We rent out small robot arms to workshops, where they are crashed, wiped down and sent back for quick turnaround. We need a family of two sealed, in-line strain wave gearheads, sizes 20 and 14, supplied without motors. Where two figures are given, size 20 comes first.

1. Volume: 1,200 of each size a year.
2. Peak output torque 56 and 18 N m; rated 25 and 5.4 N m. Tilting moment on the output bearing 145 and 27 N m, from a load hung 100 mm ahead of it.
3. Input speed 3,500 rpm mean, 6,500 rpm peak. Mean output speed at least 50 rpm.
4. Motors: 60 mm frame, 1.27 N m rated, 3.8 N m peak; 40 mm frame, 0.32 and 0.95 N m. Shafts Ø14 x 30 and Ø8 x 25 mm, plain; pilots Ø50 and Ø30; four M5 on Ø70 and four M4 on Ø46.
5. Arm: bores Ø85 H7 and Ø56 H7; four M8 on Ø105 and four M5 on Ø70.
6. Driven link: spigots Ø24 and Ø14; six M6 on Ø45 and six M4 on Ø30. It must not rub on any fixed part.
7. Room: 100 x 100 x 110 mm and 70 x 70 x 85 mm. The output face may stand at most 30 and 24 mm ahead of the arm's mounting face.
8. Mass: one of each together, at most 3.7 kg.
9. Free play at the output under one arc-minute.
10. From a cold start at -10 °C to an 80 °C case. No grease may escape in any position, or reach the motor.
11. Our depot must change a motor with ordinary hex keys, without opening the greased space.
12. Price to us: €520 and €390.

The maker is a small precision turning and gear-cutting shop. Its gear hobs are involute, of module 0.3 and 0.5 only, and there is no money for forging or casting dies.

The designer's answer:

**Ratio, and what the hobs allow**

The torques and speeds bracket the ratio. Taking 70 % efficiency, the large motor's 1.27 N m needs a ratio of at least 25 / (1.27 x 0.7) = 28 to give the rated torque. At 3,500 rpm, an output of 50 rpm allows at most 70.

In a strain wave gear an oval cam presses a thin toothed cup into a rigid ring at two opposite places. With two more teeth in the ring, the ratio is half the cup's tooth count. Catalogue flexible bearings of 49 x 35.6 x 8 and 34 x 25 x 6 mm suit the two frames and fix the cups' bores. On the large cup, module 0.5 gives 100 teeth and ratio 50. Module 0.3 would give about 166 teeth, and 3,500 / 83 = 42 rpm is too slow.

On the small cup, module 0.5 would need about the same lift as on the large one, 0.44 mm instead of 0.26, and would bend the rim 1.7 times as hard. I take module 0.3 with 120 teeth, so ratio 60. Peak torque then asks 56 / (50 x 0.7) = 1.6 N m of the large motor and 18 / (60 x 0.7) = 0.43 N m of the small one. Both have it, and the arm's drives must cap them there: their full peaks would put 133 and 40 N m on the output.

The large cup's teeth are drawn at a 14.5° pressure angle, the small one's at 20°. Module hobs are normally 20°, so the shop must confirm a 14.5° one, or the large teeth must be redrawn. Involute hobs do not cut the ideal flank for this motion. I use thin, short teeth with round roots, and shape the ring's gaps as the envelope of the moving cup tooth. They engage 0.6 and 0.36 mm deep over the balls. The rim is sprung 0.01 mm into the ring there, so the mesh itself has no play.

**The cup**

The large cup has a 0.3 mm wall, the small one 0.25 mm. At peak torque the highest shear is in the large diaphragm, where it has thinned to 0.2 mm at 21 mm radius: 56,000 / (2π x 21² x 0.2) = 101 MPa. The small one sees about 74 MPa at its boss. The wave bends a plain 0.5 mm rim by 206,000 x 3 x 0.44 / 24.75² x 0.25 = 111 MPa. The tooth roots raise that; I estimate 270 MPa, still to be tested.

A forged blank would have better grain flow, but there is no die and the price will not carry one. The cup is turned from 42CrMo4 bar at 38 to 42 HRC, hobbed and peened. Wall and diaphragm must be held to 0.01 mm, which makes it the most demanding piece in the shop.

A ground spigot on the output flange centres the cup, and screws clamp it. Friction carries the torque: 8 x 10.4 kN x 0.15 x 12 mm = 150 N m from M5 screws, and 6 x 6.5 kN x 0.15 x 7.5 mm = 44 N m from M4. Two dowels with 0.2 mm play only clock the cup and catch an overload.

**Tilting moment within 30 mm**

The output face may stand only 30 mm ahead of the arm. Two ball bearings there would have centres some 15 mm apart, and 145 N m would load each with nearly 10 kN. One row of crossed rollers takes tilt, thrust and radial load together. A bought crossed roller bearing would add its price and two more fits, so the nose is the outer ring and the output flange the inner ring, both of 100Cr6 with hardened, ground raceways.

Size 20 holds 40 rollers of Ø5 on Ø64.2; size 14 holds 36 of Ø3.5 on Ø41. Half of them face each way, so the tilt puts 4 x 145 / (0.0642 x 20) / sin 45° = 640 N on the worst large roller. The load itself, 145 / 0.1 = 1,450 N, adds 4 x 1,450 / 40 / cos 45° = 205 N. Over 3.6 mm of contact, 845 N is about 1,840 MPa, well under the usual static limit of 4,000 MPa. The small bearing comes to about 1,570 MPa.

A split outer ring would be easier to fill, but the one-piece ring keeps its raceway whole except at a radial loading hole. A plug pinned in that hole is ground together with the raceway, so nose and plug stay a pair.

**Housing and ring gear**

The housing is 6061-T6, which saves mass where no tooth or roller runs. One bore, Ø58 or Ø39, centres both nose and ring, so the ring's teeth follow the output's axis. The ring gear is 42CrMo4 at 30 HRC, with broached teeth. Its eight screws hold 8 x 5 kN x 0.15 x 36 mm = 216 N m in size 20, and 8 x 3 kN x 0.15 x 24.5 mm = 88 N m in size 14.

**Input side and motor change**

A cam fixed on the hub would push the hub's and motor's runout into the mesh. Instead, a cross disc drives a cam that can float 0.25 mm. Its sliding fits, 0.02 mm each, are the free play: on the large unit 0.04 / 31.4 + 0.04 / 17.9 = 0.0035 rad at the input, or 14 arc-seconds at the output. The small unit has about 19.

One sealed ball bearing, 6904 or 6901, carries the hub, and the motor's shaft steadies its rear. A second bearing would fight the motor's own. The bearing lies on the motor's side of the input seal, on its own grease. The large seal's lip runs at π x 0.024 x 6,500 / 60 = 8.2 m/s, so I choose fluoroelastomer.

The plain shaft sits in a slit hub under a clamp collar. Glue would spoil the motor change, and a set screw would mark the shaft. With 10 kN in its M5 screw, the large collar grips even an oily shaft with 0.1 x 10,000 x 0.014 = 14 N m, against 1.6. The small one, with 3 kN, gives 2.4 against 0.43. A Ø12 or Ø8 hole in line with the screw lets a straight key in, and a rubber plug shuts it. The small motor adapter is in two pieces, so its motor plate also comes off with the gear still closed.

**Assembly**

The output flange is laid in the nose and the rollers are fed in, then plug, pin and output seal. The housing is screwed to the nose from behind, and the cup to the flange. The ring starts over a lead-in on the cup's tips. The input side is built up on the bench and eased into the cup while it is turned; an even input torque shows that both lobes are in mesh. The collar follows, kept by a circlip, and in size 14 the motor plate after it. O-rings seal the three static joints. The gear spaces take 18 and 6 g of lithium grease.

**Check against the brief**

- Volume: bar, tube and plate work suits 1,200 a year, but hobs cannot cut the rings' internal teeth. Each size needs its own form broach. Rollers and cams must be graded to fit, which costs bench time.
- Torque: cup clamp and ring screws carry the peak in both sizes, and the cup's shear is far below the 600 MPa or so at which its steel yields. The wave also bends wall and diaphragm; their fatigue under both must be worked out before release. Tooth-root fatigue, and the torque at which the teeth jump in a crash, are to be tested.
- Tilting moment: met at the rollers, as above, and at the nose's eight screws, M4 or M2.5. At the large nose's seat the load's lever is 111.5 mm, which makes 162 N m. The worst screw takes 2 x 162 / (8 x 0.036) = 1,120 N, or 300 N in size 14, less than its preload.
- Speed: met, 70 and 58 rpm mean. Flexible bearing life at 3,500 rpm, and running at 6,500, are to be tested.
- Motors, arm and driven link: met. The output face stands 0.5 and 1.5 mm ahead of the nose.
- Room: met, 90 x 90 x 98 and 60 x 60 x 76.5 mm. The output faces stand at 27 and 21 mm.
- Mass: estimated at 3.0 to 3.3 kg; to be weighed.
- Free play: met, 14 and 19 arc-seconds. If every sliding face lies at its limit it doubles, and still passes. This relies on a cam graded to leave the mesh no play.
- Temperature: to be tested. At 80 °C the large housing's bore grows 58 x 60 x 11e-6 = 0.04 mm more than the steel spigots, so their 0.01 mm press is gone and the screws' friction, 8 x 5 kN x 0.15 = 6 kN against 1,450 N, keeps the centring.
- Grease: O-rings and lip seals close the greased space, except at the loading plug, which relies on its press fit. Leakage is to be tested.
- Motor change: met, with hex keys only. Turning the output by up to 7.2° or 6°, any motor brake released, brings the collar's screw under its hole.
- Price: not costed. Bar-cut cups, the hobs in hand, bearing rings that double as structure and catalogue bearings serve it; the large output seal, moulded to order, and the two broaches do not. Quotes are needed before release.

The centre is closed, so the arm's cables must pass outside.

design.py (build123d, millimetres) builds the pieces and their assembly, and ends with product, the parts list, where each made piece names the folder of its shop programs. Part 1 of 2:

FILE: design.py
"""Strain wave servo gearheads of frame sizes 20 and 14, lying side by side.

Each piece is built about its own Z axis, with +Z toward the output. A station is a place along a
gearhead's axis, measured from the mounting face of the square flange.
"""
import math

from build123d import *


SIZES = dict(  # name=(size 20, size 14)
    size=(20, 14),
    lies_at=((0, 0), (7, -107.5)),       # x and y of the middle of the mounting face
    peak_torque=(56, 18),                # N m at the output; 25 and 5.4 rated
    tilting_moment=(145, 27),            # N m that the output bearing allows
    # Housing
    square=(90, 60),
    square_t=(10, 8),
    corner_r=(8, 5),
    corner_circle=(105, 70),
    corner_hole=(9, 5.5),
    pilot_d=(85, 56),                    # h7, for the bore of the fixed link
    pilot_l=(8, 3),
    neck_d=(87, 58.5),
    neck_l=(4, 3.5),
    seat_z=(2, -1),                      # station of the face that the nose is screwed to
    register_d=(58, 39),                 # one bore centres nose and circular spline
    register_l=(5, 4),
    cord=(1.5, 1),                       # O-rings round the spigots
    screw_circle=(72, 49),
    nose_screw=((4, 16), (2.5, 10)),     # thread and length
    nose_screw_in=(5.5, 3.5),
    ring_screw=((4, 16), (3, 12)),
    ring_screw_in=(9.5, 6),
    # Nose and cross roller bearing
    nose_d=(83, 55),
    nose_z=(26.5, 19.5),
    nose_tail_d=(81, 53.5),              # inside the pilot
    throat_d=(54, 36.6),                 # clears the cup
    race_z=(13.5, 9),
    race_d=(64.2, 41),                   # pitch circle of the rollers
    roller_d=(5, 3.5),
    rollers=(40, 36),                    # a full complement
    race_land=(6.5, 5),                  # from the middle of the raceway to the nose's rear lip
    plug_d=(8, 6),
    plug_dimple=((4, 1.2), (2.5, 0.9)),  # diameter and depth
    plug_pin=((2.5, 20), (2, 16)),       # ISO 2338
    plug_pin_circle=(76, 49.8),
    seal=((59, 67, 5), (40, 50, 4)),     # shaft, bore, width; the slim one of size 20 is moulded to order
    # Output flange
    face_z=(27, 21),
    output_circle=(45, 30),
    output_thread=((6, 10), (4, 7)),     # thread and its depth
    output_angle=(14, 40),
    recess=(((24, 5), (22, 8), (19, 11)), ((14, 5), (12, 7))),  # diameter and depth of each step; the first is H7
    heel_d=(50, 32),
    # Strain wave gear
    band_d=(87, 59),
    band_l=(11, 9.5),
    module=(0.5, 0.3),
    cup_teeth=(100, 120),
    pressure_angle=(14.5, 20),
    wave=(0.44, 0.26),                   # what the cam lifts the rim over the balls
    mouth_relief=(0.12, 0.06),           # the teeth sink toward the mouth, by a little more than the coning cup rises there
    tip_taper=(2, 1.5),                  # degrees by which the tips fall off from the balls inward
    cup_bore=(49, 34),
    cup_l=(28, 23.5),
    cup_wall=(0.3, 0.25),
    cup_rim=(0.5, 0.35),                 # under the teeth
    diaphragm=((0.4, 0.2), (0.35, 0.2)),  # at the boss and outside: the taper spreads the bending
    taper_d=(42, 28),                    # where the diaphragm's taper ends
    teeth_l=(12, 9),
    boss_d=(32, 21),
    boss_t=(2.5, 2.4),
    boss_bore=(16, 8),
    plate_d=(37, 24),
    plate_t=(3, 3),
    cup_screw=((5, 12), (4, 12)),        # their friction carries 150 and 44 N m
    cup_screws=(8, 6),
    cup_circle=(24, 15),
    dowel_d=(3, 2),
    dowel_l=(8, 6),
    dowel_circle=(27, 17),
    ring_dowel_l=(16, 14),               # ISO 2338
    # Wave generator
    cam_d=(35.6, 25),                    # bore of the catalogue's flexible bearing while it is round
    cam_t=(8, 6),
    ball_d=(4.76, 3.175),
    race_t=(1.3, 0.9),
    race_edge=(0.5, 0.3),                # the outer ring's corners, which lead the oval into the round cup
    cam_collar=((37.6, 2.5), (26.6, 2)),  # diameter and thickness
    cam_holes=((4, 27), (3, 17)),        # diameter and circle
    disc=((32, 3.5), (22, 2.5)),         # diameter and thickness
    tongue=((6, 2), (4, 1.5)),           # width and height
    window_r=(3, 2),
    # Input hub and what carries it
    flats=(16, 10),
    stub_d=(14, 8),
    stub_washer=((41, 1.5), (29, 1)),    # outside and thickness; it keeps the flexible bearing and its cage on the cam
    hub_seal=((24, 35, 5), (15, 21, 4)),
    bearing=((20, 37, 9), (12, 24, 6)),  # 6904-2RS and 6901-2RS
    shim_d=(28, 18),                     # DIN 988
    clamp_d=(18, 11),
    motor_shaft=((14, 30), (8, 25)),     # 60 mm and 40 mm frame servo motors
    collar=((40, 11), (26, 8)),          # diameter and width
    collar_screw=((5, 16), (3, 12)),
    collar_arm=(13.5, 8.5),              # from the axis to the screw
    collar_seat=(8, 5),                  # from the middle of the slit to the screw's head
    collar_pin_l=(12, 8),                # ISO 8745
    balance_flat=(2.5, 1.9),             # depth of the flat that balances the collar and its screw
    balance_angle=(170, 160),            # of that flat from the slit
    # Motor adapter; size 14 has it in two pieces
    adapter_d=(88, 60),
    motor_z=(-71, -55.5),
    adapter_screw=((4, 40), (3, 12)),
    adapter_screw_in=(7, 5.5),
    gear_room_d=(46, 32),
    collar_room_d=(48, 29),
    motor_pilot=((50, 4), (30, 3.5)),    # H7 bore and depth, for a 60 mm and a 40 mm frame servo motor
    motor_circle=(70, 46),
    motor_thread=((5, 10), (4, 8)),
    access_d=(12, 8),                    # in line with the collar's screw
    access_seat=(37, 25),                # from the axis to the plug's spot face
    access_head=((21, 2.5), (13, 1.5)),  # diameter and height of the rubber plug's head, on the underside
)

# The two-piece adapter of size 14
CARRIER_D = 59.5
SEAM_Z = -34
CARRIER_SPIGOT = (32, 5.2)               # diameter and length
PLATE_SCREW, PLATE_SCREW_IN = (3, 25), 7

# Both sizes
EDGE, LEAD = 0.5, 0.3                    # chamfers of outer edges, and of hidden ends and mouths
FLANGE_EDGE = 0.4
FIT, SLIDE = 0.02, 0.02                  # what a slip-fit spigot is smaller than its bore, and a tongue than its slot
SNUG = 0.01                              # what the loading plug, and the spigots that centre the gear, are larger than their bores
GLAND_EDGE = 0.1                         # of a bore under an O-ring; the lead-in is on the spigot
CAM_PRESS, BEARING_PRESS = 0.01, 0.01    # what cam and hub are larger than their bearings' bores
SEAL_PRESS, PLUG_PRESS = 0.2, 0.5        # what a lip seal and the access plug are larger than their bores
CLEAR = 0.3                              # round the nose's tail, and beyond the end of a spigot
SEAM = 0.2                               # between the pilot's end and the nose's shoulder
SPOT_FACE = 0.5                          # what it is wider than the access plug's head
RELIEF = (1.4, 0.3)                      # width and depth of the groove at the root of the pilot
OUTPUT_HOLES, CORNERS = 6, 4
THREAD_EDGE = 0.25                       # countersink of the output's threads
OVAL_ARCS = 16                           # they keep within 0.002 of the ellipse
CAM_HOLES = (4, 45)                      # count and first angle
CUP_DOWELS = 2                           # hardened, ISO 8734
MORE_TEETH = 2                           # what the ring has more than the cup
HOB_DEPTH, TOOTH_H = 1.25, 1.6           # in modules, from the cup's roots to the hob's pitch line and to the tips
THINNING, ROOT_R = 0.4, 0.4              # in modules: thin teeth leave the rim wide, round roots to bend in
MESH_DEPTH, TIP_ROOM = 1.2, 0.15         # in modules: how deep the teeth engage, and the room over the cup's tips
PRELOAD = 0.01                           # the rim over the balls is sprung so far into the ring, which leaves the teeth no play
TIP_LEAD = (0.15, 0.5)                   # depth and length of the tips' lead-in for the ring
KNEE_R, BOSS_FILLET, RIM_RAMP = 1.2, 1.5, 1.5  # of the cup: inside its knee, at its boss, and up to its rim
MOUTH_EDGE = 0.1                         # the cup's lead-in for the wave generator
BALLS = 23
RACE_GAP = 0.5                           # from the rollers' pitch circle to either ring
RACE_RELIEF = (1, 0.2)                   # width and depth of the grinding relief in a raceway's corner
ROLLER_SHORT = 0.2                       # a roller is so much shorter than thick
SEAL_SUNK = 0.3
PLATE_PLAY, SPIGOT_SHORT = 0.1, 0.3      # of the clamp plate on the output flange's spigot, which ends inside it
PIN_OUT, PIN_PLAY = 2, 0.2               # a clocking pin's free end, and its play in the piece that it clocks
PIN_ROOM = 0.1                           # beyond the end of a clocking pin
FLOAT = 0.25                             # how far the cam can centre itself
END_PLAY = 0.1                           # of the cross disc
SHIM_T = 0.3
HUB_SLIT, COLLAR_SLIT = 1, 1.5
COLLAR_PIN_D, COLLAR_PIN_IN = 2, 1       # the pin that clocks the collar, and how far it stands in the hub's keyway
PIN_RIDGES = (3, 2.15, 0.3)              # of that pin's grooved half: count, diameter over them at its end, and width
COLLAR_PLAY = 0.2                        # between the slack collar and its circlip
SLIT_SHORT = 0.5                         # the hub's slit ends so far before its shoulder
CAM_SUNK, DISC_GAP = 0.5, 0.9            # the flexible bearing inside the cup's mouth; the input seal behind the cross disc
WEB, CLIP_ROOM = 1, 3.5                  # between input seal and bearing; between bearing and collar
COLLAR_GAP = 0.8                         # between the collar and the wall before it
HUB_NECK = (2, 0.5)                      # width and depth of the groove at which the hub's jaws bend
SEAL_LEAD = (1, 1.5)                     # the taper that opens the input seal's lip: on the diameter, and its length
STUB_END, SHAFT_ROOM = 1.4, 1            # beyond the hub's outer circlips; beyond the motor's shaft
RING_GAP = 0.8                           # between the output flange and the nose's rear lip
CASE_SCREWS, ADAPTER_SCREWS = 8, 4
NOSE_SCREW_ANGLE, RING_SCREW_ANGLE, ADAPTER_SCREW_ANGLE, PLATE_SCREW_ANGLE = 0, 15, 30, 60
PLUG_ANGLE, RING_DOWEL_ANGLE, CORNER_ANGLE = 67.5, 75, 45
INPUT_ANGLE = 18                         # of the cam's long axis, at which the collar's screw faces the access hole
ACCESS_ANGLE = INPUT_ANGLE + 270
DRILL_POINT = 140
LOAD_ARM = 100                           # from the rollers to the load that gives the tilting moment

# ISO 4762 by thread: pitch, tap drill, clearance hole, counterbore, head, key
THREADS = {2.5: (0.45, 2.05, 2.9, 5, 4.5, 2), 3: (0.5, 2.5, 3.4, 6, 5.5, 2.5), 4: (0.7, 3.3, 4.5, 8, 7, 3),
           5: (0.8, 4.2, 5.5, 9, 8.5, 4), 6: (1, 5, 6.6, 11, 10, 5)}
PITCH, TAP_DRILL, CLEARANCE, COUNTERBORE, HEAD, KEY = ({m: row[k] for m, row in THREADS.items()} for k in range(6))
# Circlips by shaft (DIN 471) and by bore (snap rings SB, with no lugs for the shim to meet): groove, thickness, width, lug
SHAFT_CLIPS = {8: (7.6, 0.8, 1.5, 3.2), 11: (10.5, 1, 1.8, 3.3), 12: (11.5, 1, 1.8, 3.3), 14: (13.4, 1, 2.1, 3.5),
               18: (17, 1.2, 2.4, 3.9), 20: (19, 1.2, 2.6, 4)}
BORE_CLIPS = {24: (24.8, 1.2, 1.75, 0), 37: (38, 1.5, 2.3, 0)}
CLIP_PLAY = 0.1


class Gearhead:
    """One column of SIZES, and the stations that follow from it."""

    def __init__(self, column):
        vars(self).update({name: pair[column] for name, pair in SIZES.items()})
        self.band_z = -self.square_t - self.neck_l
        self.adapter_z = self.band_z - self.band_l
        self.cup_z = self.adapter_z + self.cup_l
        self.cam_z = self.adapter_z + CAM_SUNK                 # the cam's shoulder
        self.disc_z = self.cam_z - self.cam_collar[1] - END_PLAY - self.disc[1]
        self.hub_seal_z = round(self.disc_z - DISC_GAP, 1)
        self.bearing_z = self.hub_seal_z - self.hub_seal[2] - WEB  # the bearing's front face
        self.clip_z = self.bearing_z - self.bearing[2]
        self.collar_z = self.clip_z - CLIP_ROOM                # the collar's front face
        self.access_z = self.collar_z - self.collar[1] / 2
        self.washer_z = self.cam_z + self.cam_t + END_PLAY
        self.collar_clip_z = self.collar_z - self.collar[1] - COLLAR_PLAY
        self.cam_seat = self.cam_d + CAM_PRESS
        self.hub_seat = self.bearing[0] + BEARING_PRESS
        self.ring_teeth = self.cup_teeth + MORE_TEETH
        self.ring_gap_angle = INPUT_ANGLE + 180 / self.ring_teeth  # a tooth of the ring stands on the cam's long axis
        self.ratio = self.cup_teeth // MORE_TEETH
        self.ball_in = CAM_SUNK + self.cam_t / 2               # from the cup's mouth to the balls, where the mesh is set
        self.root_r = self.cup_bore / 2 + self.cup_rim
        self.tip_r = self.root_r + TOOTH_H * self.module
        self.shift = self.root_r / self.module + HOB_DEPTH - self.cup_teeth / 2
        self.ring_tip_r = self.tip_r + self.wave - MESH_DEPTH * self.module
        self.rebate = (self.register_d + 3 * self.cord, 0.8 * self.cord)  # an O-ring's room: diameter and depth
        self.frame = Plane((*self.lies_at, self.square / 2), x_dir=(0, 1, 0), z_dir=(1, 0, 0)).location


LARGE, SMALL = Gearhead(0), Gearhead(1)


# ---------------------------------------------------------------- shared features

def chamfered(corners):
    """(radius, z) points of a closed half section from its corners (diameter, z) or (diameter, z, chamfer)."""
    plain, points = [(c[0] / 2, c[1]) for c in corners], []
    for k, (corner, here) in enumerate(zip(corners, plain)):
        if len(corner) == 2:
            points.append(here)
            continue
        for other in (plain[k - 1], plain[(k + 1) % len(plain)]):
            share = corner[2] / math.dist(here, other)
            points.append((here[0] + (other[0] - here[0]) * share, here[1] + (other[1] - here[1]) * share))
    return points


def half_section(corners):
    with BuildSketch(Plane.XZ) as sketch:
        Polygon(*chamfered(corners), align=None)
    return sketch.sketch


def circle_angles(count, start):
    return [start + 360 * k / count for k in range(count)]


def on_circle(diameter, count, start, z=0, rear=False):
    turn = Rot(180, 0, 0) if rear else Location()
    return [Rot(0, 0, a) * Pos(diameter / 2, 0, z) * turn for a in circle_angles(count, start)]


def point_length(d):
    return d / 2 / math.tan(math.radians(DRILL_POINT / 2))


def drilled(d, depth):
    """The room of a blind hole below z = 0."""
    with BuildPart() as room:
        revolve(half_section([(0, -depth - point_length(d)), (d, -depth), (d, 0), (0, 0)]), Axis.Z)
    return room.part


def tap_depths(m, screw_in):
    """How deep the tap and the drill go for a screw that enters so far."""
    tap = round(screw_in + 1.5 * PITCH[m] + 0.1, 1)
    return tap, round(tap + 2 * PITCH[m], 1)


def tapped(m, screw_in):
    """The room of a blind tapped hole below z = 0."""
    (tap, drill), core = tap_depths(m, screw_in), TAP_DRILL[m]
    with BuildPart() as room:
        revolve(half_section([(0, -drill - point_length(core)), (core, -drill), (core, -tap), (m, -tap), (m, 0), (0, 0)]), Axis.Z)
    return room.part


def head_sunk(thickness, screw, screw_in):
    """Depth of the counterbore that lets a screw enter the next piece so far."""
    return thickness + screw_in - screw[1]


def dowel_socket(g):
    """Depth of the holes on both sides of the circular spline that its dowel reaches into."""
    return (g.ring_dowel_l - g.band_l) / 2 + PIN_ROOM


def vee(g, side):
    """Corners of a 90 degree raceway about z = 0, rear to front: side 1 in the nose, -1 in the output flange."""
    reach, (width, depth) = g.roller_d / math.sqrt(2), RACE_RELIEF
    land, corner = g.race_d + 2 * side * RACE_GAP, g.race_d + 2 * side * (reach - width / 2)
    floor = g.race_d + 2 * side * (reach + depth)
    half = [(land, reach - RACE_GAP), (corner, width / 2), (floor, width / 2)]
    return [(d, -z) for d, z in half] + half[::-1]


def shifted(corners, dz):
    return [(c[0], c[1] + dz, *c[2:]) for c in corners]


def polar(r, angle):
    return r * math.cos(angle), r * math.sin(angle)


def half_tooth(g, r):
    """Half the angle that a cup's involute tooth fills at radius r, in radians."""
    angle = math.radians(g.pressure_angle)
    here = math.acos(g.cup_teeth * g.module / 2 * math.cos(angle) / r)
    return (math.pi / 2 + 2 * g.shift * math.tan(angle) - THINNING) / g.cup_teeth + math.tan(angle) - angle - math.tan(here) + here


def cup_flank(g):
    """Foot, middle and top of one side of a cup's gap on +X."""
    top = g.tip_r + 0.3 * g.module
    return [polar(r, math.pi / g.cup_teeth - half_tooth(g, r)) for r in (g.root_r, (g.root_r + top) / 2, top)]


def in_mesh(g, r, phase):
    """Radius, and angle from the middle of its gap in the ring, of the flank's point r on a tooth that stands phase from the cam's long axis."""
    rim_r, wave = g.root_r - g.cup_rim / 2, g.wave - PRELOAD
    sway, (x, y) = wave * math.sin(2 * phase) / rim_r, polar(r, half_tooth(g, r))
    out, across = polar(math.hypot(x - rim_r, y), math.atan2(y, x - rim_r) + 1.5 * sway)  # the tooth leans with the oval rim
    out += rim_r + wave * math.cos(2 * phase)
    return math.hypot(out, across), math.atan2(across, out) + phase * MORE_TEETH / g.ring_teeth - sway / 2


def ring_flank(g):
    """Five points up one side of a ring's gap on +X: the envelope of a cup's tooth over the balls, as the wave passes."""
    def widest(r):
        tip = max(g.tip_r, r - g.wave + 2 * PRELOAD)
        swept = (in_mesh(g, g.root_r + (tip - g.root_r) * k / 60, math.radians(phase / 2)) for k in range(61) for phase in range(180))
        return max(angle for radius, angle in swept if radius >= r)
    foot, top = g.ring_tip_r - 0.05 * g.module, g.tip_r + g.wave + TIP_ROOM * g.module
    return [polar(r, widest(r)) for r in (foot + (top - foot) * k / 4 for k in range(5))]


def tooth_gap(side, root_r=0):
    other = [(x, -y) for x, y in side]
    with BuildSketch() as sketch:
        with BuildLine():
            for k in range(0, len(side) - 1, 2):
                ThreePointArc(*side[k:k + 3])
                ThreePointArc(*other[k:k + 3])
            Line(side[0], other[0])
            Line(side[-1], other[-1])
        make_face()
        if root_r:
            fillet(sketch.vertices().sort_by(Axis.X)[:2], root_r)
    return sketch.sketch


def oval_arcs(d, wave):
    """Start, middle and end of the arcs that follow an ellipse; one lies on each end of its two axes."""
    def point(k):
        angle = 2 * math.pi * k / OVAL_ARCS
        return (d / 2 + wave) * math.cos(angle), (d / 2 - wave) * math.sin(angle)
    return [(point(k - 0.5), point(k), point(k + 0.5)) for k in range(OVAL_ARCS)]


def oval(d, wave, z=0):
    with BuildSketch(Plane.XY.offset(z)) as sketch:
        with BuildLine():
            for arc in oval_arcs(d, wave):
                ThreePointArc(*arc)
        make_face()
    return sketch.sketch


# ---------------------------------------------------------------- fixed pieces

def housing_section(g):
    """The turned shape, without the square; z = 0 is the mounting face."""
    (rebate_d, rebate_l), (relief_w, relief_h) = g.rebate, RELIEF
    lip_d = g.nose_tail_d + CLEAR
    return [(rebate_d, g.band_z), (g.neck_d, g.band_z, LEAD), (g.neck_d, 0), (g.pilot_d - 2 * relief_h, 0),
            (g.pilot_d - 2 * relief_h, relief_w - 2 * relief_h), (g.pilot_d, relief_w), (g.pilot_d, g.pilot_l, FLANGE_EDGE), (lip_d, g.pilot_l, LEAD),
            (lip_d, g.seat_z), (rebate_d, g.seat_z), (rebate_d, g.seat_z - rebate_l), (g.register_d, g.seat_z - rebate_l, GLAND_EDGE),
            (g.register_d, g.band_z + rebate_l, GLAND_EDGE), (rebate_d, g.band_z + rebate_l)]


def make_housing(g):
    m = g.nose_screw[0]
    with BuildPart() as housing:
        with BuildSketch():
            RectangleRounded(g.square, g.square, g.corner_r)
            with PolarLocations(g.corner_circle / 2, CORNERS, CORNER_ANGLE):
                Circle(g.corner_hole / 2, mode=Mode.SUBTRACT)
        extrude(amount=-g.square_t)
        ends = housing.edges().group_by(Axis.Z)
        chamfer(ends[0] + ends[-1], FLANGE_EDGE)
        Hole(g.pilot_d / 2 - 1)
        revolve(half_section(housing_section(g)), Axis.Z)
        with Locations(on_circle(g.screw_circle, CASE_SCREWS, NOSE_SCREW_ANGLE, g.band_z, rear=True)):
            CounterBoreHole(CLEARANCE[m] / 2, COUNTERBORE[m] / 2, head_sunk(g.seat_z - g.band_z, g.nose_screw, g.nose_screw_in), g.seat_z - g.band_z)
        with Locations(on_circle(g.screw_circle, CASE_SCREWS, RING_SCREW_ANGLE, g.band_z, rear=True)):
            add(tapped(g.ring_screw[0], g.ring_screw_in), mode=Mode.SUBTRACT)
        with Locations(on_circle(g.screw_circle, 1, RING_DOWEL_ANGLE, g.band_z, rear=True)):
            add(drilled(g.dowel_d + PIN_PLAY, dowel_socket(g)), mode=Mode.SUBTRACT)
        with Locations(on_circle(g.plug_pin_circle, 1, PLUG_ANGLE, g.seat_z)):
            add(drilled(g.plug_pin[0] + PIN_PLAY, PIN_OUT + PIN_ROOM), mode=Mode.SUBTRACT)
    return housing.part


def nose_section(g):
    """z = 0 is the face that seats in the housing."""
    _, seal_d, seal_w = g.seal
    bore, front, race = g.race_d + 2 * RACE_GAP, g.nose_z - g.seat_z, g.race_z - g.seat_z
    step, seal_floor, lip = g.pilot_l + SEAM - g.seat_z, front - SEAL_SUNK - seal_w, race - g.race_land
    return [(g.throat_d, -g.register_l), (g.register_d + SNUG, -g.register_l, EDGE), (g.register_d + SNUG, 0), (g.nose_tail_d, 0, LEAD),
            (g.nose_tail_d, step), (g.nose_d, step), (g.nose_d, front, EDGE), (seal_d, front, EDGE), (seal_d, seal_floor),
            (bore, seal_floor), *shifted(vee(g, 1), race)[::-1], (bore, lip, EDGE), (g.throat_d, lip)]


def loading_hole(g):
    """Where the rollers' hole meets the outside of the nose, with z outward and y along the gearhead."""
    return Rot(0, 0, PLUG_ANGLE) * Plane((g.nose_d / 2, 0, g.race_z - g.seat_z), x_dir=(0, 1, 0), z_dir=(1, 0, 0)).location


def plug_pin_depth(g):
    return g.plug_pin[1] - PIN_OUT + 0.8


def make_nose(g):
    """The one-piece outer ring of the cross roller bearing."""
    with BuildPart() as nose:
        revolve(half_section(nose_section(g)), Axis.Z)
        with Locations(on_circle(g.screw_circle, CASE_SCREWS, NOSE_SCREW_ANGLE, rear=True)):
            add(tapped(g.nose_screw[0], g.nose_screw_in), mode=Mode.SUBTRACT)
        with Locations(loading_hole(g)):
            Hole(g.plug_d / 2, (g.nose_d - g.race_d) / 2 + 0.5)
        with Locations(on_circle(g.plug_pin_circle, 1, PLUG_ANGLE, rear=True)):
            add(drilled(g.plug_pin[0], plug_pin_depth(g)), mode=Mode.SUBTRACT)
    return nose.part


def make_loading_plug(g):
    """Shuts the rollers' hole; z = 0 is the outside of the nose. Its share of the raceway is ground while it is pinned in its own nose."""
    with BuildPart() as ring:
        revolve(half_section(nose_section(g)), Axis.Z)
    with BuildPart() as plug:
        Cylinder((g.plug_d + SNUG) / 2, (g.nose_d - g.race_d) / 2, align=(Align.CENTER, Align.CENTER, Align.MAX))
        add(loading_hole(g).inverse() * ring.part, mode=Mode.INTERSECT)
        with Locations(Location((0, 0, (g.plug_pin_circle - g.nose_d) / 2), (90, 0, 0))):
            Hole(g.plug_pin[0] / 2)
        Hole(g.plug_dimple[0] / 2, g.plug_dimple[1])
    return plug.part


def circular_spline_section(g):
    """The blank, bored to the tips of the teeth; z = 0 is the face toward the housing."""
    slip, snug, tips = g.register_d - FIT, g.register_d + SNUG, 2 * g.ring_tip_r
    rear, front = -g.band_l - g.register_l, g.register_l
    return [(g.throat_d, rear), (slip, rear, EDGE), (slip, -g.band_l), (g.band_d, -g.band_l, LEAD), (g.band_d, 0, LEAD), (snug, 0),
            (snug, front, EDGE), (g.throat_d, front), (g.throat_d, 0), (tips, 0, LEAD), (tips, -g.band_l, LEAD), (g.throat_d, -g.band_l)]


def make_circular_spline(g):
    """The rigid internal gear: the black band."""
    m, gap = g.ring_screw[0], tooth_gap(ring_flank(g))
    with BuildPart() as ring:
        revolve(half_section(circular_spline_section(g)), Axis.Z)
        with Locations(on_circle(g.screw_circle, CASE_SCREWS, RING_SCREW_ANGLE, -g.band_l, rear=True)):
            CounterBoreHole(CLEARANCE[m] / 2, COUNTERBORE[m] / 2, head_sunk(g.band_l, g.ring_screw, g.ring_screw_in))
        with PolarLocations(g.screw_circle / 2, ADAPTER_SCREWS, ADAPTER_SCREW_ANGLE):
            Hole(g.adapter_screw[0] / 2)
        with PolarLocations(g.screw_circle / 2, 1, RING_DOWEL_ANGLE):
            Hole(g.dowel_d / 2)
        with BuildSketch():
            with PolarLocations(0, g.ring_teeth, g.ring_gap_angle):
                add(gap)
        extrude(amount=-g.band_l, mode=Mode.SUBTRACT)
    return ring.part


def bearing_bore(g):
    """From the input bearing's circlip to the face on the circular spline, which is z = 0."""
    (_, seal_d, seal_w), (_, outer, _), (rebate_d, rebate_l) = g.hub_seal, g.bearing, g.rebate
    groove_d, clip_t, _, _ = BORE_CLIPS[outer]
    seal, bearing, clip = (z - g.adapter_z for z in (g.hub_seal_z, g.bearing_z, g.clip_z))
    register, groove = -g.register_l - CLEAR, clip - clip_t - CLIP_PLAY
    return [(rebate_d, 0), (rebate_d, -rebate_l), (g.register_d, -rebate_l, GLAND_EDGE), (g.register_d, register), (g.gear_room_d, register),
            (g.gear_room_d, seal), (seal_d, seal, EDGE), (seal_d, seal - seal_w), (seal_d - 2, seal - seal_w), (seal_d - 2, bearing),
            (outer, bearing), (outer, clip), (groove_d, clip), (groove_d, groove), (outer, groove)]


def motor_bore(g, rear):
    pilot_d, pilot_l = g.motor_pilot
    return [(g.collar_room_d, rear + pilot_l), (pilot_d, rear + pilot_l), (pilot_d, rear, LEAD)]


def motor_adapter_section(g):
    """z = 0 is the front face: on the circular spline in size 20, on the bearing carrier in size 14."""
    if g is LARGE:
        rear, room = g.motor_z - g.adapter_z, g.collar_z - g.adapter_z + COLLAR_GAP
        bore = [*bearing_bore(g), (g.bearing[1], room, LEAD), (g.collar_room_d, room)]
    else:
        rear, (spigot_d, spigot_l) = g.motor_z - SEAM_Z, CARRIER_SPIGOT
        bore = [(spigot_d, 0, LEAD), (spigot_d, -spigot_l - CLEAR), (g.collar_room_d, -spigot_l - CLEAR)]
    return [(g.adapter_d, rear, EDGE), (g.adapter_d, 0, EDGE), *bore, *motor_bore(g, rear)]


def adapter_front(g):
    return g.adapter_z if g is LARGE else SEAM_Z


def adapter_screws(g):
    """Screw, how far it enters, and first angle, for the screws that hold the motor adapter."""
    return (g.adapter_screw, g.adapter_screw_in, ADAPTER_SCREW_ANGLE) if g is LARGE else (PLATE_SCREW, PLATE_SCREW_IN, PLATE_SCREW_ANGLE)


def access_seat(g, z):
    """The spot face under the access plug's head, with z outward along the collar's screw."""
    return Rot(0, 0, ACCESS_ANGLE) * Plane((g.access_seat, -g.collar_arm, z), x_dir=(0, 1, 0), z_dir=(1, 0, 0)).location


def access_depth(g):
    """From the spot face until the hole has broken into the collar's room all round."""
    return round(g.access_seat - math.sqrt(g.collar_room_d ** 2 - (g.access_d + 2 * g.collar_arm) ** 2) / 2 + CLEAR, 1)


def make_motor_adapter(g):
    length, (screw, screw_in, angle) = adapter_front(g) - g.motor_z, adapter_screws(g)
    with BuildPart() as adapter:
        revolve(half_section(motor_adapter_section(g)), Axis.Z)
        with Locations(on_circle(g.screw_circle, ADAPTER_SCREWS, angle, -length, rear=True)):
            CounterBoreHole(CLEARANCE[screw[0]] / 2, COUNTERBORE[screw[0]] / 2, head_sunk(length, screw, screw_in))
        with Locations(on_circle(g.motor_circle, CORNERS, CORNER_ANGLE, -length, rear=True)):
            add(tapped(*g.motor_thread), mode=Mode.SUBTRACT)
        with Locations(access_seat(g, g.access_z - adapter_front(g))):
            Hole(g.access_d / 2, access_depth(g))
            Cylinder((g.access_head[0] + SPOT_FACE) / 2, g.adapter_d / 2 - g.access_seat, align=(Align.CENTER, Align.CENTER, Align.MIN), mode=Mode.SUBTRACT)
        if g is LARGE:
            with Locations(on_circle(g.screw_circle, 1, RING_DOWEL_ANGLE)):
                add(drilled(g.dowel_d + PIN_PLAY, dowel_socket(g)), mode=Mode.SUBTRACT)
    return adapter.part


def bearing_carrier_section(g):
    seam, (spigot_d, spigot_l) = SEAM_Z - g.adapter_z, CARRIER_SPIGOT
    return [(spigot_d - FIT, seam - spigot_l, LEAD), (spigot_d - FIT, seam), (CARRIER_D, seam, LEAD), (CARRIER_D, 0, EDGE),
            *bearing_bore(g), (g.bearing[1], seam - spigot_l, LEAD)]


def make_bearing_carrier(g):
    """The front half of the small motor adapter; z = 0 is its face on the circular spline."""
    length, m = g.adapter_z - SEAM_Z, g.adapter_screw[0]
    with BuildPart() as carrier:
        revolve(half_section(bearing_carrier_section(g)), Axis.Z)
        with Locations(on_circle(g.screw_circle, ADAPTER_SCREWS, ADAPTER_SCREW_ANGLE, -length, rear=True)):
            CounterBoreHole(CLEARANCE[m] / 2, COUNTERBORE[m] / 2, head_sunk(length, g.adapter_screw, g.adapter_screw_in))
        with Locations(on_circle(g.screw_circle, ADAPTER_SCREWS, PLATE_SCREW_ANGLE, -length, rear=True)):
            add(tapped(PLATE_SCREW[0], PLATE_SCREW_IN), mode=Mode.SUBTRACT)
        with Locations(on_circle(g.screw_circle, 1, RING_DOWEL_ANGLE)):
            add(drilled(g.dowel_d + PIN_PLAY, dowel_socket(g)), mode=Mode.SUBTRACT)
    return carrier.part


# ---------------------------------------------------------------- pieces that turn with the output

def output_flange_section(g):
    """z = 0 is the face that the cup is clamped to; the spigot on it centres the cup."""
    front, race, land_d = g.face_z - g.cup_z, g.race_z - g.cup_z, g.race_d - 2 * RACE_GAP
    heel, seal_d = race - g.race_land + RING_GAP, g.seal[0]
    shoulder = g.nose_z - SEAL_SUNK - g.seal[2] - g.cup_z
    outside = [(g.heel_d, 0, LEAD), (g.heel_d, heel, EDGE), (land_d, heel, LEAD), *shifted(vee(g, -1), race)]
    if land_d > seal_d:
        outside += [(land_d, shoulder - (land_d - seal_d) / 2), (seal_d, shoulder)]
    recess, top = [], front
    for d, depth in g.recess:
        recess += [(d, top, LEAD), (d, front - depth)]
        top = front - depth
    spigot, end = g.boss_bore + SNUG, SPIGOT_SHORT - g.boss_t - g.plate_t
    return [*outside, (seal_d, front, EDGE), *recess, (0, top), (0, end), (spigot, end, EDGE), (spigot, 0)]


def cup_screw_in(g):
    return g.cup_screw[1] - g.plate_t - g.boss_t


def output_screw_in(g):
    m, depth = g.output_thread
    return depth - 1.5 * PITCH[m]


def dowel_depth(g):
    return g.dowel_l - g.boss_t + 1.2


def dowel_angle(g):
    return 180 / g.cup_screws


def make_output_flange(g):
    """The inner ring of the cross roller bearing, which the load is bolted to."""
    m = g.output_thread[0]
    with BuildPart() as flange:
        revolve(half_section(output_flange_section(g)), Axis.Z)
        with Locations(on_circle(g.output_circle, OUTPUT_HOLES, g.output_angle, g.face_z - g.cup_z)):
            add(tapped(m, output_screw_in(g)), mode=Mode.SUBTRACT)
            CounterSinkHole(m / 2, m / 2 + THREAD_EDGE, depth=1, counter_sink_angle=90)
        with Locations(on_circle(g.cup_circle, g.cup_screws, 0, rear=True)):
            add(tapped(g.cup_screw[0], cup_screw_in(g)), mode=Mode.SUBTRACT)
        with Locations(on_circle(g.dowel_circle, CUP_DOWELS, dowel_angle(g), rear=True)):
            add(drilled(g.dowel_d, dowel_depth(g)), mode=Mode.SUBTRACT)
    return flange.part


def tooth_tips(g):
    """(diameter, z) along the tips of the cup's teeth, from the mouth inward; they stand highest over the balls."""
    (lead_h, lead_l), tips, mouth = TIP_LEAD, 2 * g.tip_r, -g.cup_l
    inner = tips - 2 * (g.teeth_l - g.ball_in) * math.tan(math.radians(g.tip_taper))
    return [(tips - 2 * (g.mouth_relief + lead_h), mouth), (tips - 2 * g.mouth_relief, mouth + lead_l), (tips, mouth + g.ball_in), (inner, mouth + g.teeth_l)]


def cup_back(g):
    """(diameter, z, radius) of the corners of the cup's outside, from the boss to the wall."""
    (thick, thin), floor = g.diaphragm, -g.boss_t
    return [(g.boss_d, floor + thick, BOSS_FILLET), (g.taper_d, floor + thin, 0), (g.cup_bore + 2 * g.cup_wall, floor + thin, KNEE_R + thin)]


def make_flexspline(g):
    """The thin cup, round as it is machined; z = 0 is the face of its boss.

    The oval wave generator is drawn into its rim by as much as it springs the rim out at both ends of
    its long axis. About 30 % of the teeth then bear in the circular spline, over the balls."""
    floor, mouth, back = -g.boss_t, -g.cup_l, cup_back(g)
    run_out, profile = g.teeth_l + RIM_RAMP, tooth_gap(cup_flank(g), ROOT_R * g.module)
    with BuildPart() as gap:
        over_balls = Pos(0, 0, mouth + g.ball_in) * profile
        extrude(over_balls, run_out - g.ball_in, dir=(0, 0, 1))
        extrude(over_balls, g.ball_in + 0.5, dir=(-g.mouth_relief, 0, -g.ball_in))
    with BuildPart() as cup:
        with BuildSketch(Plane.XZ) as section:
            Polygon(*chamfered([(g.boss_bore, floor, LEAD), (g.cup_bore, floor), (g.cup_bore, mouth, MOUTH_EDGE), *tooth_tips(g),
                                (back[-1][0], mouth + run_out), *(corner[:2] for corner in back[::-1]), (g.boss_d, 0), (g.boss_bore, 0, LEAD)]), align=None)
            for d, z, r in ((g.cup_bore, floor, KNEE_R), back[0], back[-1]):
                fillet(section.vertices().sort_by_distance((d / 2, z, 0))[0], r)
        revolve(axis=Axis.Z)
        with PolarLocations(g.cup_circle / 2, g.cup_screws):
            Hole(CLEARANCE[g.cup_screw[0]] / 2)
        with PolarLocations(g.dowel_circle / 2, CUP_DOWELS, dowel_angle(g)):
            Hole((g.dowel_d + PIN_PLAY) / 2)  # the dowels clock the cup and catch an overload; only the spigot centres it
        with PolarLocations(0, g.cup_teeth):
            add(gap.part, mode=Mode.SUBTRACT)
    return cup.part


def clamp_plate_section(g):
    """z = 0 is its face on the cup's boss; the rim falls back from the diaphragm."""
    bore = g.boss_bore + PLATE_PLAY
    return [(bore, -g.plate_t, LEAD), (g.plate_d, -g.plate_t, LEAD), (g.plate_d, -EDGE), (g.boss_d - EDGE, 0), (bore, 0, LEAD)]


def make_clamp_plate(g):
    with BuildPart() as plate:
        revolve(half_section(clamp_plate_section(g)), Axis.Z)
        with PolarLocations(g.cup_circle / 2, g.cup_screws):
            Hole(CLEARANCE[g.cup_screw[0]] / 2)
    return plate.part


# ---------------------------------------------------------------- pieces that turn with the input

def cam_section(g):
    """The turned blank; z = 0 is the shoulder for the flexible bearing."""
    (collar_d, collar_t), bore = g.cam_collar, g.stub_d + 2 * FLOAT
    return [(bore, -collar_t, LEAD), (collar_d, -collar_t, LEAD), (collar_d, g.cam_t), (bore, g.cam_t, LEAD)]


def make_cam(g):
    (tongue_w, tongue_h), (hole_d, hole_circle), (collar_d, collar_t) = g.tongue, g.cam_holes, g.cam_collar
    with BuildPart() as cam:
        extrude(oval(g.cam_seat, g.wave), g.cam_t - LEAD)  # the oval is finish-milled, not ground
        loft([oval(g.cam_seat, g.wave, g.cam_t - LEAD), oval(g.cam_seat - 2 * LEAD, g.wave, g.cam_t)], ruled=True)
        Cylinder(collar_d / 2 + 1, collar_t, align=(Align.CENTER, Align.CENTER, Align.MAX))
        revolve(half_section(cam_section(g)), Axis.Z, mode=Mode.INTERSECT)
        with Locations((0, 0, -collar_t)):
            Box(tongue_w, 2 * collar_d, 2 * (tongue_h + END_PLAY), mode=Mode.SUBTRACT)
        with PolarLocations(hole_circle / 2, *CAM_HOLES):
            Hole(hole_d / 2)
    return cam.part


def make_cam_washer(g):
    """Takes the thrust that draws the flexible bearing into the cup."""
    d, t = g.stub_washer
    with BuildPart() as washer:
        with BuildSketch():
            Circle(d / 2)
            Circle((g.stub_d + PIN_PLAY) / 2, mode=Mode.SUBTRACT)
        extrude(amount=t)
    return washer.part


def disc_window(g):
    """Length and width of the opening that slides on the hub's flats."""
    return g.hub_seal[0] + 4 * FLOAT, g.flats


def make_cross_disc(g):
    """Slides along X on the hub and along Y in the cam; z = 0 is its rear face."""
    (d, t), (tongue_w, tongue_h) = g.disc, g.tongue
    with BuildPart() as disc:
        Cylinder(d / 2, t + tongue_h, align=(Align.CENTER, Align.CENTER, Align.MIN))
        with BuildSketch(Plane.XY.offset(t)):
            Rectangle(2 * d, 2 * d)
            Rectangle(tongue_w - SLIDE, 2 * d, mode=Mode.SUBTRACT)
        extrude(amount=tongue_h, mode=Mode.SUBTRACT)
        with BuildSketch():
            RectangleRounded(*disc_window(g), g.window_r)
        extrude(amount=t + tongue_h, mode=Mode.SUBTRACT)
    return disc.part


def hub_bore_z(g):
    """Where the bore for the motor's shaft ends, on the hub."""
    return g.motor_z + g.motor_shaft[1] + SHAFT_ROOM - g.bearing_z


def input_hub_section(g):
    """z = 0 is the shoulder on the input bearing."""
    land_d, seat_d, seat_l, shaft_d = g.hub_seal[0], g.hub_seat, g.bearing[2], g.motor_shaft[0]
    (rear_groove_d, rear_clip_t, _, _), (front_groove_d, front_clip_t, _, _) = SHAFT_CLIPS[g.bearing[0]], SHAFT_CLIPS[g.stub_d]
    collar, flats_top = g.collar_z - g.bearing_z, g.disc_z + g.disc[1] - END_PLAY - g.bearing_z
    collar_groove_d, collar_clip_t, _, _ = SHAFT_CLIPS[g.clamp_d]
    collar_groove = g.collar_clip_z - g.bearing_z
    collar_wall = collar_groove - collar_clip_t - CLIP_PLAY
    rear, rear_groove, front_groove = collar_wall - STUB_END, -seat_l - SHIM_T, g.washer_z + g.stub_washer[1] - g.bearing_z
    rear_wall, front_wall = rear_groove - rear_clip_t - CLIP_PLAY, front_groove + front_clip_t + CLIP_PLAY
    end, bore_z, clamp_d = front_wall + STUB_END, hub_bore_z(g), g.clamp_d - FIT
    neck, neck_d = collar - HUB_NECK[0], g.clamp_d - 2 * HUB_NECK[1]
    return [(shaft_d, rear, LEAD), (clamp_d, rear, LEAD), (clamp_d, collar_wall), (collar_groove_d, collar_wall), (collar_groove_d, collar_groove),
            (clamp_d, collar_groove), (clamp_d, neck), (neck_d, neck), (neck_d, collar), (seat_d, collar, LEAD),
            (seat_d, rear_wall), (rear_groove_d, rear_wall), (rear_groove_d, rear_groove), (seat_d, rear_groove), (seat_d, 0),
            (land_d - SEAL_LEAD[0], 0), (land_d, SEAL_LEAD[1]), (land_d, flats_top, LEAD), (g.stub_d - FIT, flats_top),
            (g.stub_d - FIT, front_groove), (front_groove_d, front_groove), (front_groove_d, front_wall), (g.stub_d - FIT, front_wall),
            (g.stub_d - FIT, end, LEAD), (0, end), (0, bore_z + 1 + point_length(shaft_d - 1)), (shaft_d - 1, bore_z + 1),
            (shaft_d - 1, bore_z), (shaft_d, bore_z)]


def keyway_z(g):
    """The centre of the round end of the keyway for the collar's pin, on the hub."""
    return g.access_z + EDGE - g.bearing_z


def make_input_hub(g):
    collar, reach, land_d = g.collar_z - g.bearing_z, 2 * g.collar[1], g.hub_seal[0]
    with BuildPart() as hub:
        revolve(half_section(input_hub_section(g)), Axis.Z)
        with BuildSketch(Plane.XY.offset(g.disc_z - g.bearing_z)):
            Rectangle(2 * land_d, 2 * land_d)
            Rectangle(2 * land_d, g.flats - SLIDE, mode=Mode.SUBTRACT)
        extrude(amount=g.disc[1], mode=Mode.SUBTRACT)
        with BuildSketch(Plane.XY.offset(collar - SLIT_SHORT)):
            Rectangle(2 * land_d, HUB_SLIT)
        extrude(amount=-reach, mode=Mode.SUBTRACT)
        with BuildSketch(Plane.XZ):
            with Locations((0, keyway_z(g) - reach / 2)):
                SlotCenterToCenter(reach, COLLAR_PIN_D + PIN_PLAY, rotation=90)
        extrude(amount=g.clamp_d, mode=Mode.SUBTRACT)
    return hub.part


def clamp_collar_section(g):
    """z = 0 is the middle of its width."""
    d, half = g.collar[0], g.collar[1] / 2
    return [(g.clamp_d, -half, LEAD), (d, -half, EDGE), (d, half, EDGE), (g.clamp_d, half, LEAD)]


def collar_screw_seat(g):
    return Location((g.collar_arm, -g.collar_seat, 0), (90, 0, 0))


def collar_pin_seat(g):
    """The pin's inner end, with z outward."""
    return Location((0, COLLAR_PIN_IN - g.clamp_d / 2, 0), (90, 0, 0))


def make_clamp_collar(g):
    (d, w), m = g.collar, g.collar_screw[0]
    below = (Align.CENTER, Align.CENTER, Align.MAX)
    with BuildPart() as collar:
        revolve(half_section(clamp_collar_section(g)), Axis.Z)
        with Locations(collar_screw_seat(g)):
            Cylinder(COUNTERBORE[m] / 2, d, align=(Align.CENTER, Align.CENTER, Align.MIN), mode=Mode.SUBTRACT)  # its cheeks tie the lug to the ring
            Cylinder(CLEARANCE[m] / 2, g.collar_seat, align=below, mode=Mode.SUBTRACT)
            Cylinder(m / 2, d, align=below, mode=Mode.SUBTRACT)
        with Locations(collar_pin_seat(g)):
            Cylinder(COLLAR_PIN_D / 2, d, align=(Align.CENTER, Align.CENTER, Align.MIN), mode=Mode.SUBTRACT)
        Box(d, COLLAR_SLIT, 2 * w, align=(Align.MIN, Align.CENTER, Align.CENTER), mode=Mode.SUBTRACT)
        with PolarLocations(d / 2 - g.balance_flat, 1, g.balance_angle):
            Box(d, d, 2 * w, align=(Align.MIN, Align.CENTER, Align.CENTER), mode=Mode.SUBTRACT)
    return collar.part


# ---------------------------------------------------------------- bought pieces

def turned(corners):
    with BuildPart() as piece:
        revolve(half_section(corners), Axis.Z)
    return piece.part


def make_cap_screw(m, length):
    """ISO 4762"""
    with BuildPart() as screw:
        revolve(half_section([(0, -length), (m, -length, 0.12 * m), (m, 0), (HEAD[m], 0), (HEAD[m], m, 0.1 * m), (0, m)]), Axis.Z)
        with BuildSketch(Plane.XY.offset(m)):
            RegularPolygon(KEY[m] / 2, 6, major_radius=False)
        extrude(amount=-0.55 * m, mode=Mode.SUBTRACT)
    return screw.part


def make_pin(d, length):
    """ISO 2338 and ISO 8734"""
    return turned([(0, 0), (d, 0, d / 10), (d, length, d / 10), (0, length)])


def make_collar_pin(g):
    """ISO 8745: the plain half leads into the hub's keyway, and the ridges of the grooved half wedge in the collar."""
    (count, over_d, width), d, length = PIN_RIDGES, COLLAR_PIN_D, g.collar_pin_l
    with BuildPart() as ridge:
        extrude(half_section([(0, length / 2), (d - FIT, length / 2), (over_d, length - LEAD), (0, length - LEAD)]), width / 2, both=True)
    with BuildPart() as pin:
        add(make_pin(d, length))
        with PolarLocations(0, count):
            add(ridge.part)
    return pin.part


def make_washer(bore, d, t):
    """DIN 988"""
    return turned([(bore, 0), (d, 0), (d, t), (bore, t)])


def make_roller(g):
    half = (g.roller_d - ROLLER_SHORT) / 2
    return turned([(0, -half), (g.roller_d, -half, LEAD), (g.roller_d, half, LEAD), (0, half)])


def make_o_ring(g):
    with BuildPart() as ring:
        Torus((g.register_d + g.cord) / 2, g.cord / 2)
    return ring.part


def make_lip_seal(shaft, bore, width, form="plain"):
    """Its closed face is z = 0, and its lip looks toward -Z."""
    def spot(share, depth):
        return shaft + share * (bore - shaft), -depth * width
    face = {"plain": [spot(0.12, 0)], "channel": [spot(0.8, 0), spot(0.8, 0.05), spot(0.35, 0.05), spot(0.35, 0), spot(0.12, 0)],
            "sunk lip": [spot(0.36, 0), spot(0.3, 0.12), spot(0.12, 0.12)]}[form]
    return turned([(bore + SEAL_PRESS, -width, LEAD), (bore + SEAL_PRESS, 0), *face, spot(0.12, 0.4), (shaft - 0.2, -0.7 * width), spot(0.16, 0.9),
                   spot(0.45, 0.9), spot(0.45, 0.32), spot(0.72, 0.32), spot(0.72, 1)])


def make_bearing_inner(bore, d, width):
    shoulder = bore + 0.32 * (d - bore)
    return turned([(bore, 0, LEAD), (shoulder, 0), (shoulder, width), (bore, width, LEAD)])


def make_bearing_outer(bore, d, width):
    """With its balls and seals."""
    lip, shoulder = bore + 0.32 * (d - bore) + 0.5, d - 0.32 * (d - bore)
    return turned([(lip, 0.3), (shoulder, 0.3), (shoulder, 0), (d, 0, LEAD), (d, width, LEAD), (shoulder, width), (shoulder, width - 0.3), (lip, width - 0.3)])


def make_circlip(groove_d, t, width, lug, in_bore=False):
    with BuildPart() as clip:
        with BuildSketch():
            Circle(groove_d / 2 + width * (not in_bore))
            Circle(groove_d / 2 - width * in_bore, mode=Mode.SUBTRACT)
            if lug:
                with PolarLocations(groove_d / 2 + lug / 2 + 0.1, 2, -math.degrees(1.4 * lug / groove_d), math.degrees(2.8 * lug / groove_d), endpoint=True):
                    Circle(lug / 2 - 0.1)
                    Circle(lug / 5, mode=Mode.SUBTRACT)
            Rectangle(groove_d, max(0.6 * lug, 1.5), align=(Align.MIN, Align.CENTER), mode=Mode.SUBTRACT)
        extrude(amount=t)
    return clip.part


def ball_circle(g):
    return (g.cam_d + g.cup_bore) / 2


def make_flexible_race(g, outer):
    """A thin ring of the flexible bearing, as it stands on the cam; z = 0 is its rear face."""
    near = g.cup_bore - FIT - 2 * g.race_t if outer else g.cam_d
    with BuildPart() as race:
        with BuildSketch(Plane.XZ) as section:
            with Locations((near / 2, 0)):
                Rectangle(g.race_t, g.cam_t, align=Align.MIN)
            if outer:
                chamfer(section.vertices().group_by(Axis.X)[-1], g.race_edge)
            with Locations((ball_circle(g) / 2, g.cam_t / 2)):
                Circle(g.ball_d / 2 + 0.01, mode=Mode.SUBTRACT)
        revolve(axis=Axis.Z)
        stretch = 2 * g.wave / (g.cup_bore if outer else g.cam_d)
        scale(by=(1 + stretch, 1 - stretch, 1), about=(0, 0, 0))
    return race.part


def ball_places(g):
    r = ball_circle(g) / 2
    return [Pos((r + g.wave) * math.cos(math.radians(a)), (r - g.wave) * math.sin(math.radians(a)), g.cam_t / 2) for a in circle_angles(BALLS, 0)]


def make_flexible_ball(g):
    with BuildPart() as ball:
        Sphere(g.ball_d / 2)
    return ball.part


def make_flexible_cage(g):
    """A crown that snaps over the balls from the front."""
    r, half = ball_circle(g) / 2, 0.2 * g.ball_d
    with BuildPart() as cage:
        with BuildSketch(Plane.XY.offset(0.4 * g.cam_t)):
            Ellipse(r + half + g.wave, r + half - g.wave)
            Ellipse(r - half + g.wave, r - half - g.wave, mode=Mode.SUBTRACT)
        extrude(amount=0.58 * g.cam_t)
        with Locations(ball_places(g)):
            Sphere(g.ball_d / 2 + 0.03, rotation=(90, 0, 0), mode=Mode.SUBTRACT)
    return cage.part

def make_access_plug(g):
    """z = 0 is the underside of its head."""
    (head_d, head_h), shank = g.access_head, g.access_d + PLUG_PRESS
    return turned([(shank - 4, -5), (shank, -5, 0.8), (shank, 0), (head_d, 0), (head_d, head_h, EDGE), (0, head_h), (0, 0), (shank - 4, 0)])


# ---------------------------------------------------------------- where the copies lie

def at(g, z):
    return g.frame * Pos(0, 0, z)


def on_input(g, z):
    return at(g, z) * Rot(0, 0, INPUT_ANGLE)


def collar_place(g):
    return on_input(g, g.access_z) * Rot(0, 180, 0)


def screws(g, screw, circle, count, start, head_z):
    """Cap screws that are driven from the motor's side."""
    piece = make_cap_screw(*screw)
    return [g.frame * place * piece for place in on_circle(circle, count, start, head_z, rear=True)]


def case_screws(g, screw, screw_in, face_z, count, start):
    return screws(g, screw, g.screw_circle, count, start, face_z + screw_in - screw[1])


def pins(g, pin, circle, count, start, z):
    piece = make_pin(*pin)
    return [g.frame * place * piece for place in on_circle(circle, count, start, z)]


def rollers(g):
    """Each lies square to its neighbours."""
    roller = make_roller(g)
    return [g.frame * place * Rot(0, 45 if k % 2 else -45, 0) * roller for k, place in enumerate(on_circle(g.race_d, g.rollers, PLUG_ANGLE, g.race_z))]


def o_rings(g):
    ring, half = make_o_ring(g), g.rebate[1] / 2
    return [at(g, z) * ring for z in (g.seat_z - half, g.band_z + half, g.adapter_z - half)]


def flexible_balls(g):
    ball = make_flexible_ball(g)
    return [on_input(g, g.cam_z) * place * ball for place in ball_places(g)]


if __name__ == "__main__":
    L, S = LARGE, SMALL
    assembly = Compound(children=[
        at(L, 0) * make_housing(L),  # Housing 20-1
        at(L, L.seat_z) * make_nose(L),  # Nose 20-1
        at(L, L.seat_z) * loading_hole(L) * make_loading_plug(L),  # Loading plug 20-1
        *pins(L, L.plug_pin, L.plug_pin_circle, 1, PLUG_ANGLE, L.seat_z - PIN_OUT),  # Plug pin 20
        *rollers(L),  # Cross roller 20
        at(L, L.cup_z) * make_output_flange(L),  # Output flange 20-1
        at(L, L.nose_z - SEAL_SUNK) * make_lip_seal(*L.seal, "sunk lip"),  # Output seal 20-1
        *o_rings(L),  # O-ring 20
        *case_screws(L, L.nose_screw, L.nose_screw_in, L.seat_z, CASE_SCREWS, NOSE_SCREW_ANGLE),  # Nose screw 20
        at(L, L.cup_z) * make_flexspline(L),  # Flexspline 20-1
        *pins(L, (L.dowel_d, L.dowel_l), L.dowel_circle, CUP_DOWELS, dowel_angle(L), L.cup_z - L.boss_t + 0.2),  # Cup dowel 20
        at(L, L.cup_z - L.boss_t) * make_clamp_plate(L),  # Clamp plate 20-1
        *screws(L, L.cup_screw, L.cup_circle, L.cup_screws, 0, L.cup_z - L.boss_t - L.plate_t),  # Cup screw 20
        at(L, L.band_z) * make_circular_spline(L),  # Circular spline 20-1
        *pins(L, (L.dowel_d, L.ring_dowel_l), L.screw_circle, 1, RING_DOWEL_ANGLE, L.band_z - (L.band_l + L.ring_dowel_l) / 2),  # Ring dowel 20
        *case_screws(L, L.ring_screw, L.ring_screw_in, L.band_z, CASE_SCREWS, RING_SCREW_ANGLE),  # Ring screw 20
        at(L, adapter_front(L)) * make_motor_adapter(L),  # Motor adapter 20-1
        *case_screws(L, L.adapter_screw, L.adapter_screw_in, L.adapter_z, ADAPTER_SCREWS, ADAPTER_SCREW_ANGLE),  # Adapter screw 20
        L.frame * access_seat(L, L.access_z) * make_access_plug(L),  # Access plug 20-1
        at(L, L.hub_seal_z - L.hub_seal[2]) * Rot(180, 0, 0) * make_lip_seal(*L.hub_seal),  # Input seal 20-1
        at(L, L.clip_z) * make_bearing_outer(*L.bearing),  # Input bearing outer 20-1
        at(L, L.clip_z) * make_bearing_inner(*L.bearing),  # Input bearing inner 20-1
        at(L, L.clip_z) * Rot(180, 0, 0) * make_circlip(*BORE_CLIPS[L.bearing[1]], in_bore=True),  # Bore circlip 20-1
        on_input(L, L.bearing_z) * make_input_hub(L),  # Input hub 20-1
        at(L, L.clip_z - SHIM_T) * make_washer(L.bearing[0], L.shim_d, SHIM_T),  # Shim 20-1
        at(L, L.clip_z - SHIM_T) * Rot(180, 0, 0) * make_circlip(*SHAFT_CLIPS[L.bearing[0]]),  # Shaft circlip 20-1
        on_input(L, L.disc_z) * make_cross_disc(L),  # Cross disc 20-1
        on_input(L, L.cam_z) * make_cam(L),  # Wave generator cam 20-1
        on_input(L, L.cam_z) * make_flexible_race(L, outer=False),  # Flexible bearing inner 20-1
        *flexible_balls(L),  # Flexible bearing ball 20
        on_input(L, L.cam_z) * make_flexible_cage(L),  # Flexible bearing cage 20-1
        on_input(L, L.cam_z) * make_flexible_race(L, outer=True),  # Flexible bearing outer 20-1
        at(L, L.washer_z) * make_cam_washer(L),  # Cam washer 20-1
        at(L, L.washer_z + L.stub_washer[1]) * make_circlip(*SHAFT_CLIPS[L.stub_d]),  # Cam circlip 20-1
        collar_place(L) * make_clamp_collar(L),  # Clamp collar 20-1
        collar_place(L) * collar_screw_seat(L) * make_cap_screw(*L.collar_screw),  # Collar screw 20-1
        collar_place(L) * collar_pin_seat(L) * make_collar_pin(L),  # Collar pin 20-1
        on_input(L, L.collar_clip_z) * Rot(180, 0, 0) * make_circlip(*SHAFT_CLIPS[L.clamp_d]),  # Collar circlip 20-1
        at(S, 0) * make_housing(S),  # Housing 14-1
        at(S, S.seat_z) * make_nose(S),  # Nose 14-1
        at(S, S.seat_z) * loading_hole(S) * make_loading_plug(S),  # Loading plug 14-1
        *pins(S, S.plug_pin, S.plug_pin_circle, 1, PLUG_ANGLE, S.seat_z - PIN_OUT),  # Plug pin 14
        *rollers(S),  # Cross roller 14
        at(S, S.cup_z) * make_output_flange(S),  # Output flange 14-1
        at(S, S.nose_z - SEAL_SUNK) * make_lip_seal(*S.seal, "channel"),  # Output seal 14-1
        *o_rings(S),  # O-ring 14
        *case_screws(S, S.nose_screw, S.nose_screw_in, S.seat_z, CASE_SCREWS, NOSE_SCREW_ANGLE),  # Nose screw 14
        at(S, S.cup_z) * make_flexspline(S),  # Flexspline 14-1
        *pins(S, (S.dowel_d, S.dowel_l), S.dowel_circle, CUP_DOWELS, dowel_angle(S), S.cup_z - S.boss_t + 0.2),  # Cup dowel 14
        at(S, S.cup_z - S.boss_t) * make_clamp_plate(S),  # Clamp plate 14-1
        *screws(S, S.cup_screw, S.cup_circle, S.cup_screws, 0, S.cup_z - S.boss_t - S.plate_t),  # Cup screw 14
        at(S, S.band_z) * make_circular_spline(S),  # Circular spline 14-1
        *pins(S, (S.dowel_d, S.ring_dowel_l), S.screw_circle, 1, RING_DOWEL_ANGLE, S.band_z - (S.band_l + S.ring_dowel_l) / 2),  # Ring dowel 14
        *case_screws(S, S.ring_screw, S.ring_screw_in, S.band_z, CASE_SCREWS, RING_SCREW_ANGLE),  # Ring screw 14
        at(S, S.adapter_z) * make_bearing_carrier(S),  # Bearing carrier 14-1
        at(S, adapter_front(S)) * make_motor_adapter(S),  # Motor adapter 14-1
        *case_screws(S, S.adapter_screw, S.adapter_screw_in, S.adapter_z, ADAPTER_SCREWS, ADAPTER_SCREW_ANGLE),  # Adapter screw 14
        *case_screws(S, PLATE_SCREW, PLATE_SCREW_IN, SEAM_Z, ADAPTER_SCREWS, PLATE_SCREW_ANGLE),  # Motor plate screw 14
        S.frame * access_seat(S, S.access_z) * make_access_plug(S),  # Access plug 14-1
        at(S, S.hub_seal_z - S.hub_seal[2]) * Rot(180, 0, 0) * make_lip_seal(*S.hub_seal),  # Input seal 14-1
        at(S, S.clip_z) * make_bearing_outer(*S.bearing),  # Input bearing outer 14-1
        at(S, S.clip_z) * make_bearing_inner(*S.bearing),  # Input bearing inner 14-1
        at(S, S.clip_z) * Rot(180, 0, 0) * make_circlip(*BORE_CLIPS[S.bearing[1]], in_bore=True),  # Bore circlip 14-1
        on_input(S, S.bearing_z) * make_input_hub(S),  # Input hub 14-1
        at(S, S.clip_z - SHIM_T) * make_washer(S.bearing[0], S.shim_d, SHIM_T),  # Shim 14-1
        at(S, S.clip_z - SHIM_T) * Rot(180, 0, 0) * make_circlip(*SHAFT_CLIPS[S.bearing[0]]),  # Shaft circlip 14-1
        on_input(S, S.disc_z) * make_cross_disc(S),  # Cross disc 14-1
        on_input(S, S.cam_z) * make_cam(S),  # Wave generator cam 14-1
        on_input(S, S.cam_z) * make_flexible_race(S, outer=False),  # Flexible bearing inner 14-1
        *flexible_balls(S),  # Flexible bearing ball 14
        on_input(S, S.cam_z) * make_flexible_cage(S),  # Flexible bearing cage 14-1
        on_input(S, S.cam_z) * make_flexible_race(S, outer=True),  # Flexible bearing outer 14-1
        at(S, S.washer_z) * make_cam_washer(S),  # Cam washer 14-1
        at(S, S.washer_z + S.stub_washer[1]) * make_circlip(*SHAFT_CLIPS[S.stub_d]),  # Cam circlip 14-1
        collar_place(S) * make_clamp_collar(S),  # Clamp collar 14-1
        collar_place(S) * collar_screw_seat(S) * make_cap_screw(*S.collar_screw),  # Collar screw 14-1
        collar_place(S) * collar_pin_seat(S) * make_collar_pin(S),  # Collar pin 14-1
        on_input(S, S.collar_clip_z) * Rot(180, 0, 0) * make_circlip(*SHAFT_CLIPS[S.clamp_d]),  # Collar circlip 14-1
    ])

    # All cap screws are of grade 12.9. They are set with thread locker, but for the collar's, which the buyer tightens on the motor's shaft.
    # Rollers are graded in steps of 0.002, and cams of one girth in steps of 0.01 on the wave: each bearing takes the rollers,
    # and each cup and ring the cam, that leave no play. The ring's teeth run true to the output within 0.02, which is clocked in assembly.
    # The gear rooms hold 18 g and 6 g of lithium grease, which is not drawn
    AXIS, FRONT, REAR = [1, 0, 0], [1, 0, 0], [-1, 0, 0]
    SILVER, BLACK = "satin anodised aluminium", "blackened steel"

    def one(g, name):
        return f"{name} {g.size}-1"

    def each(g, name, count):
        return [f"{name} {g.size}-{k + 1}" for k in range(count)]

    def point(g, z):
        return list(at(g, z).position)

    def outward(angle):
        return [0, math.cos(math.radians(angle)), math.sin(math.radians(angle))]
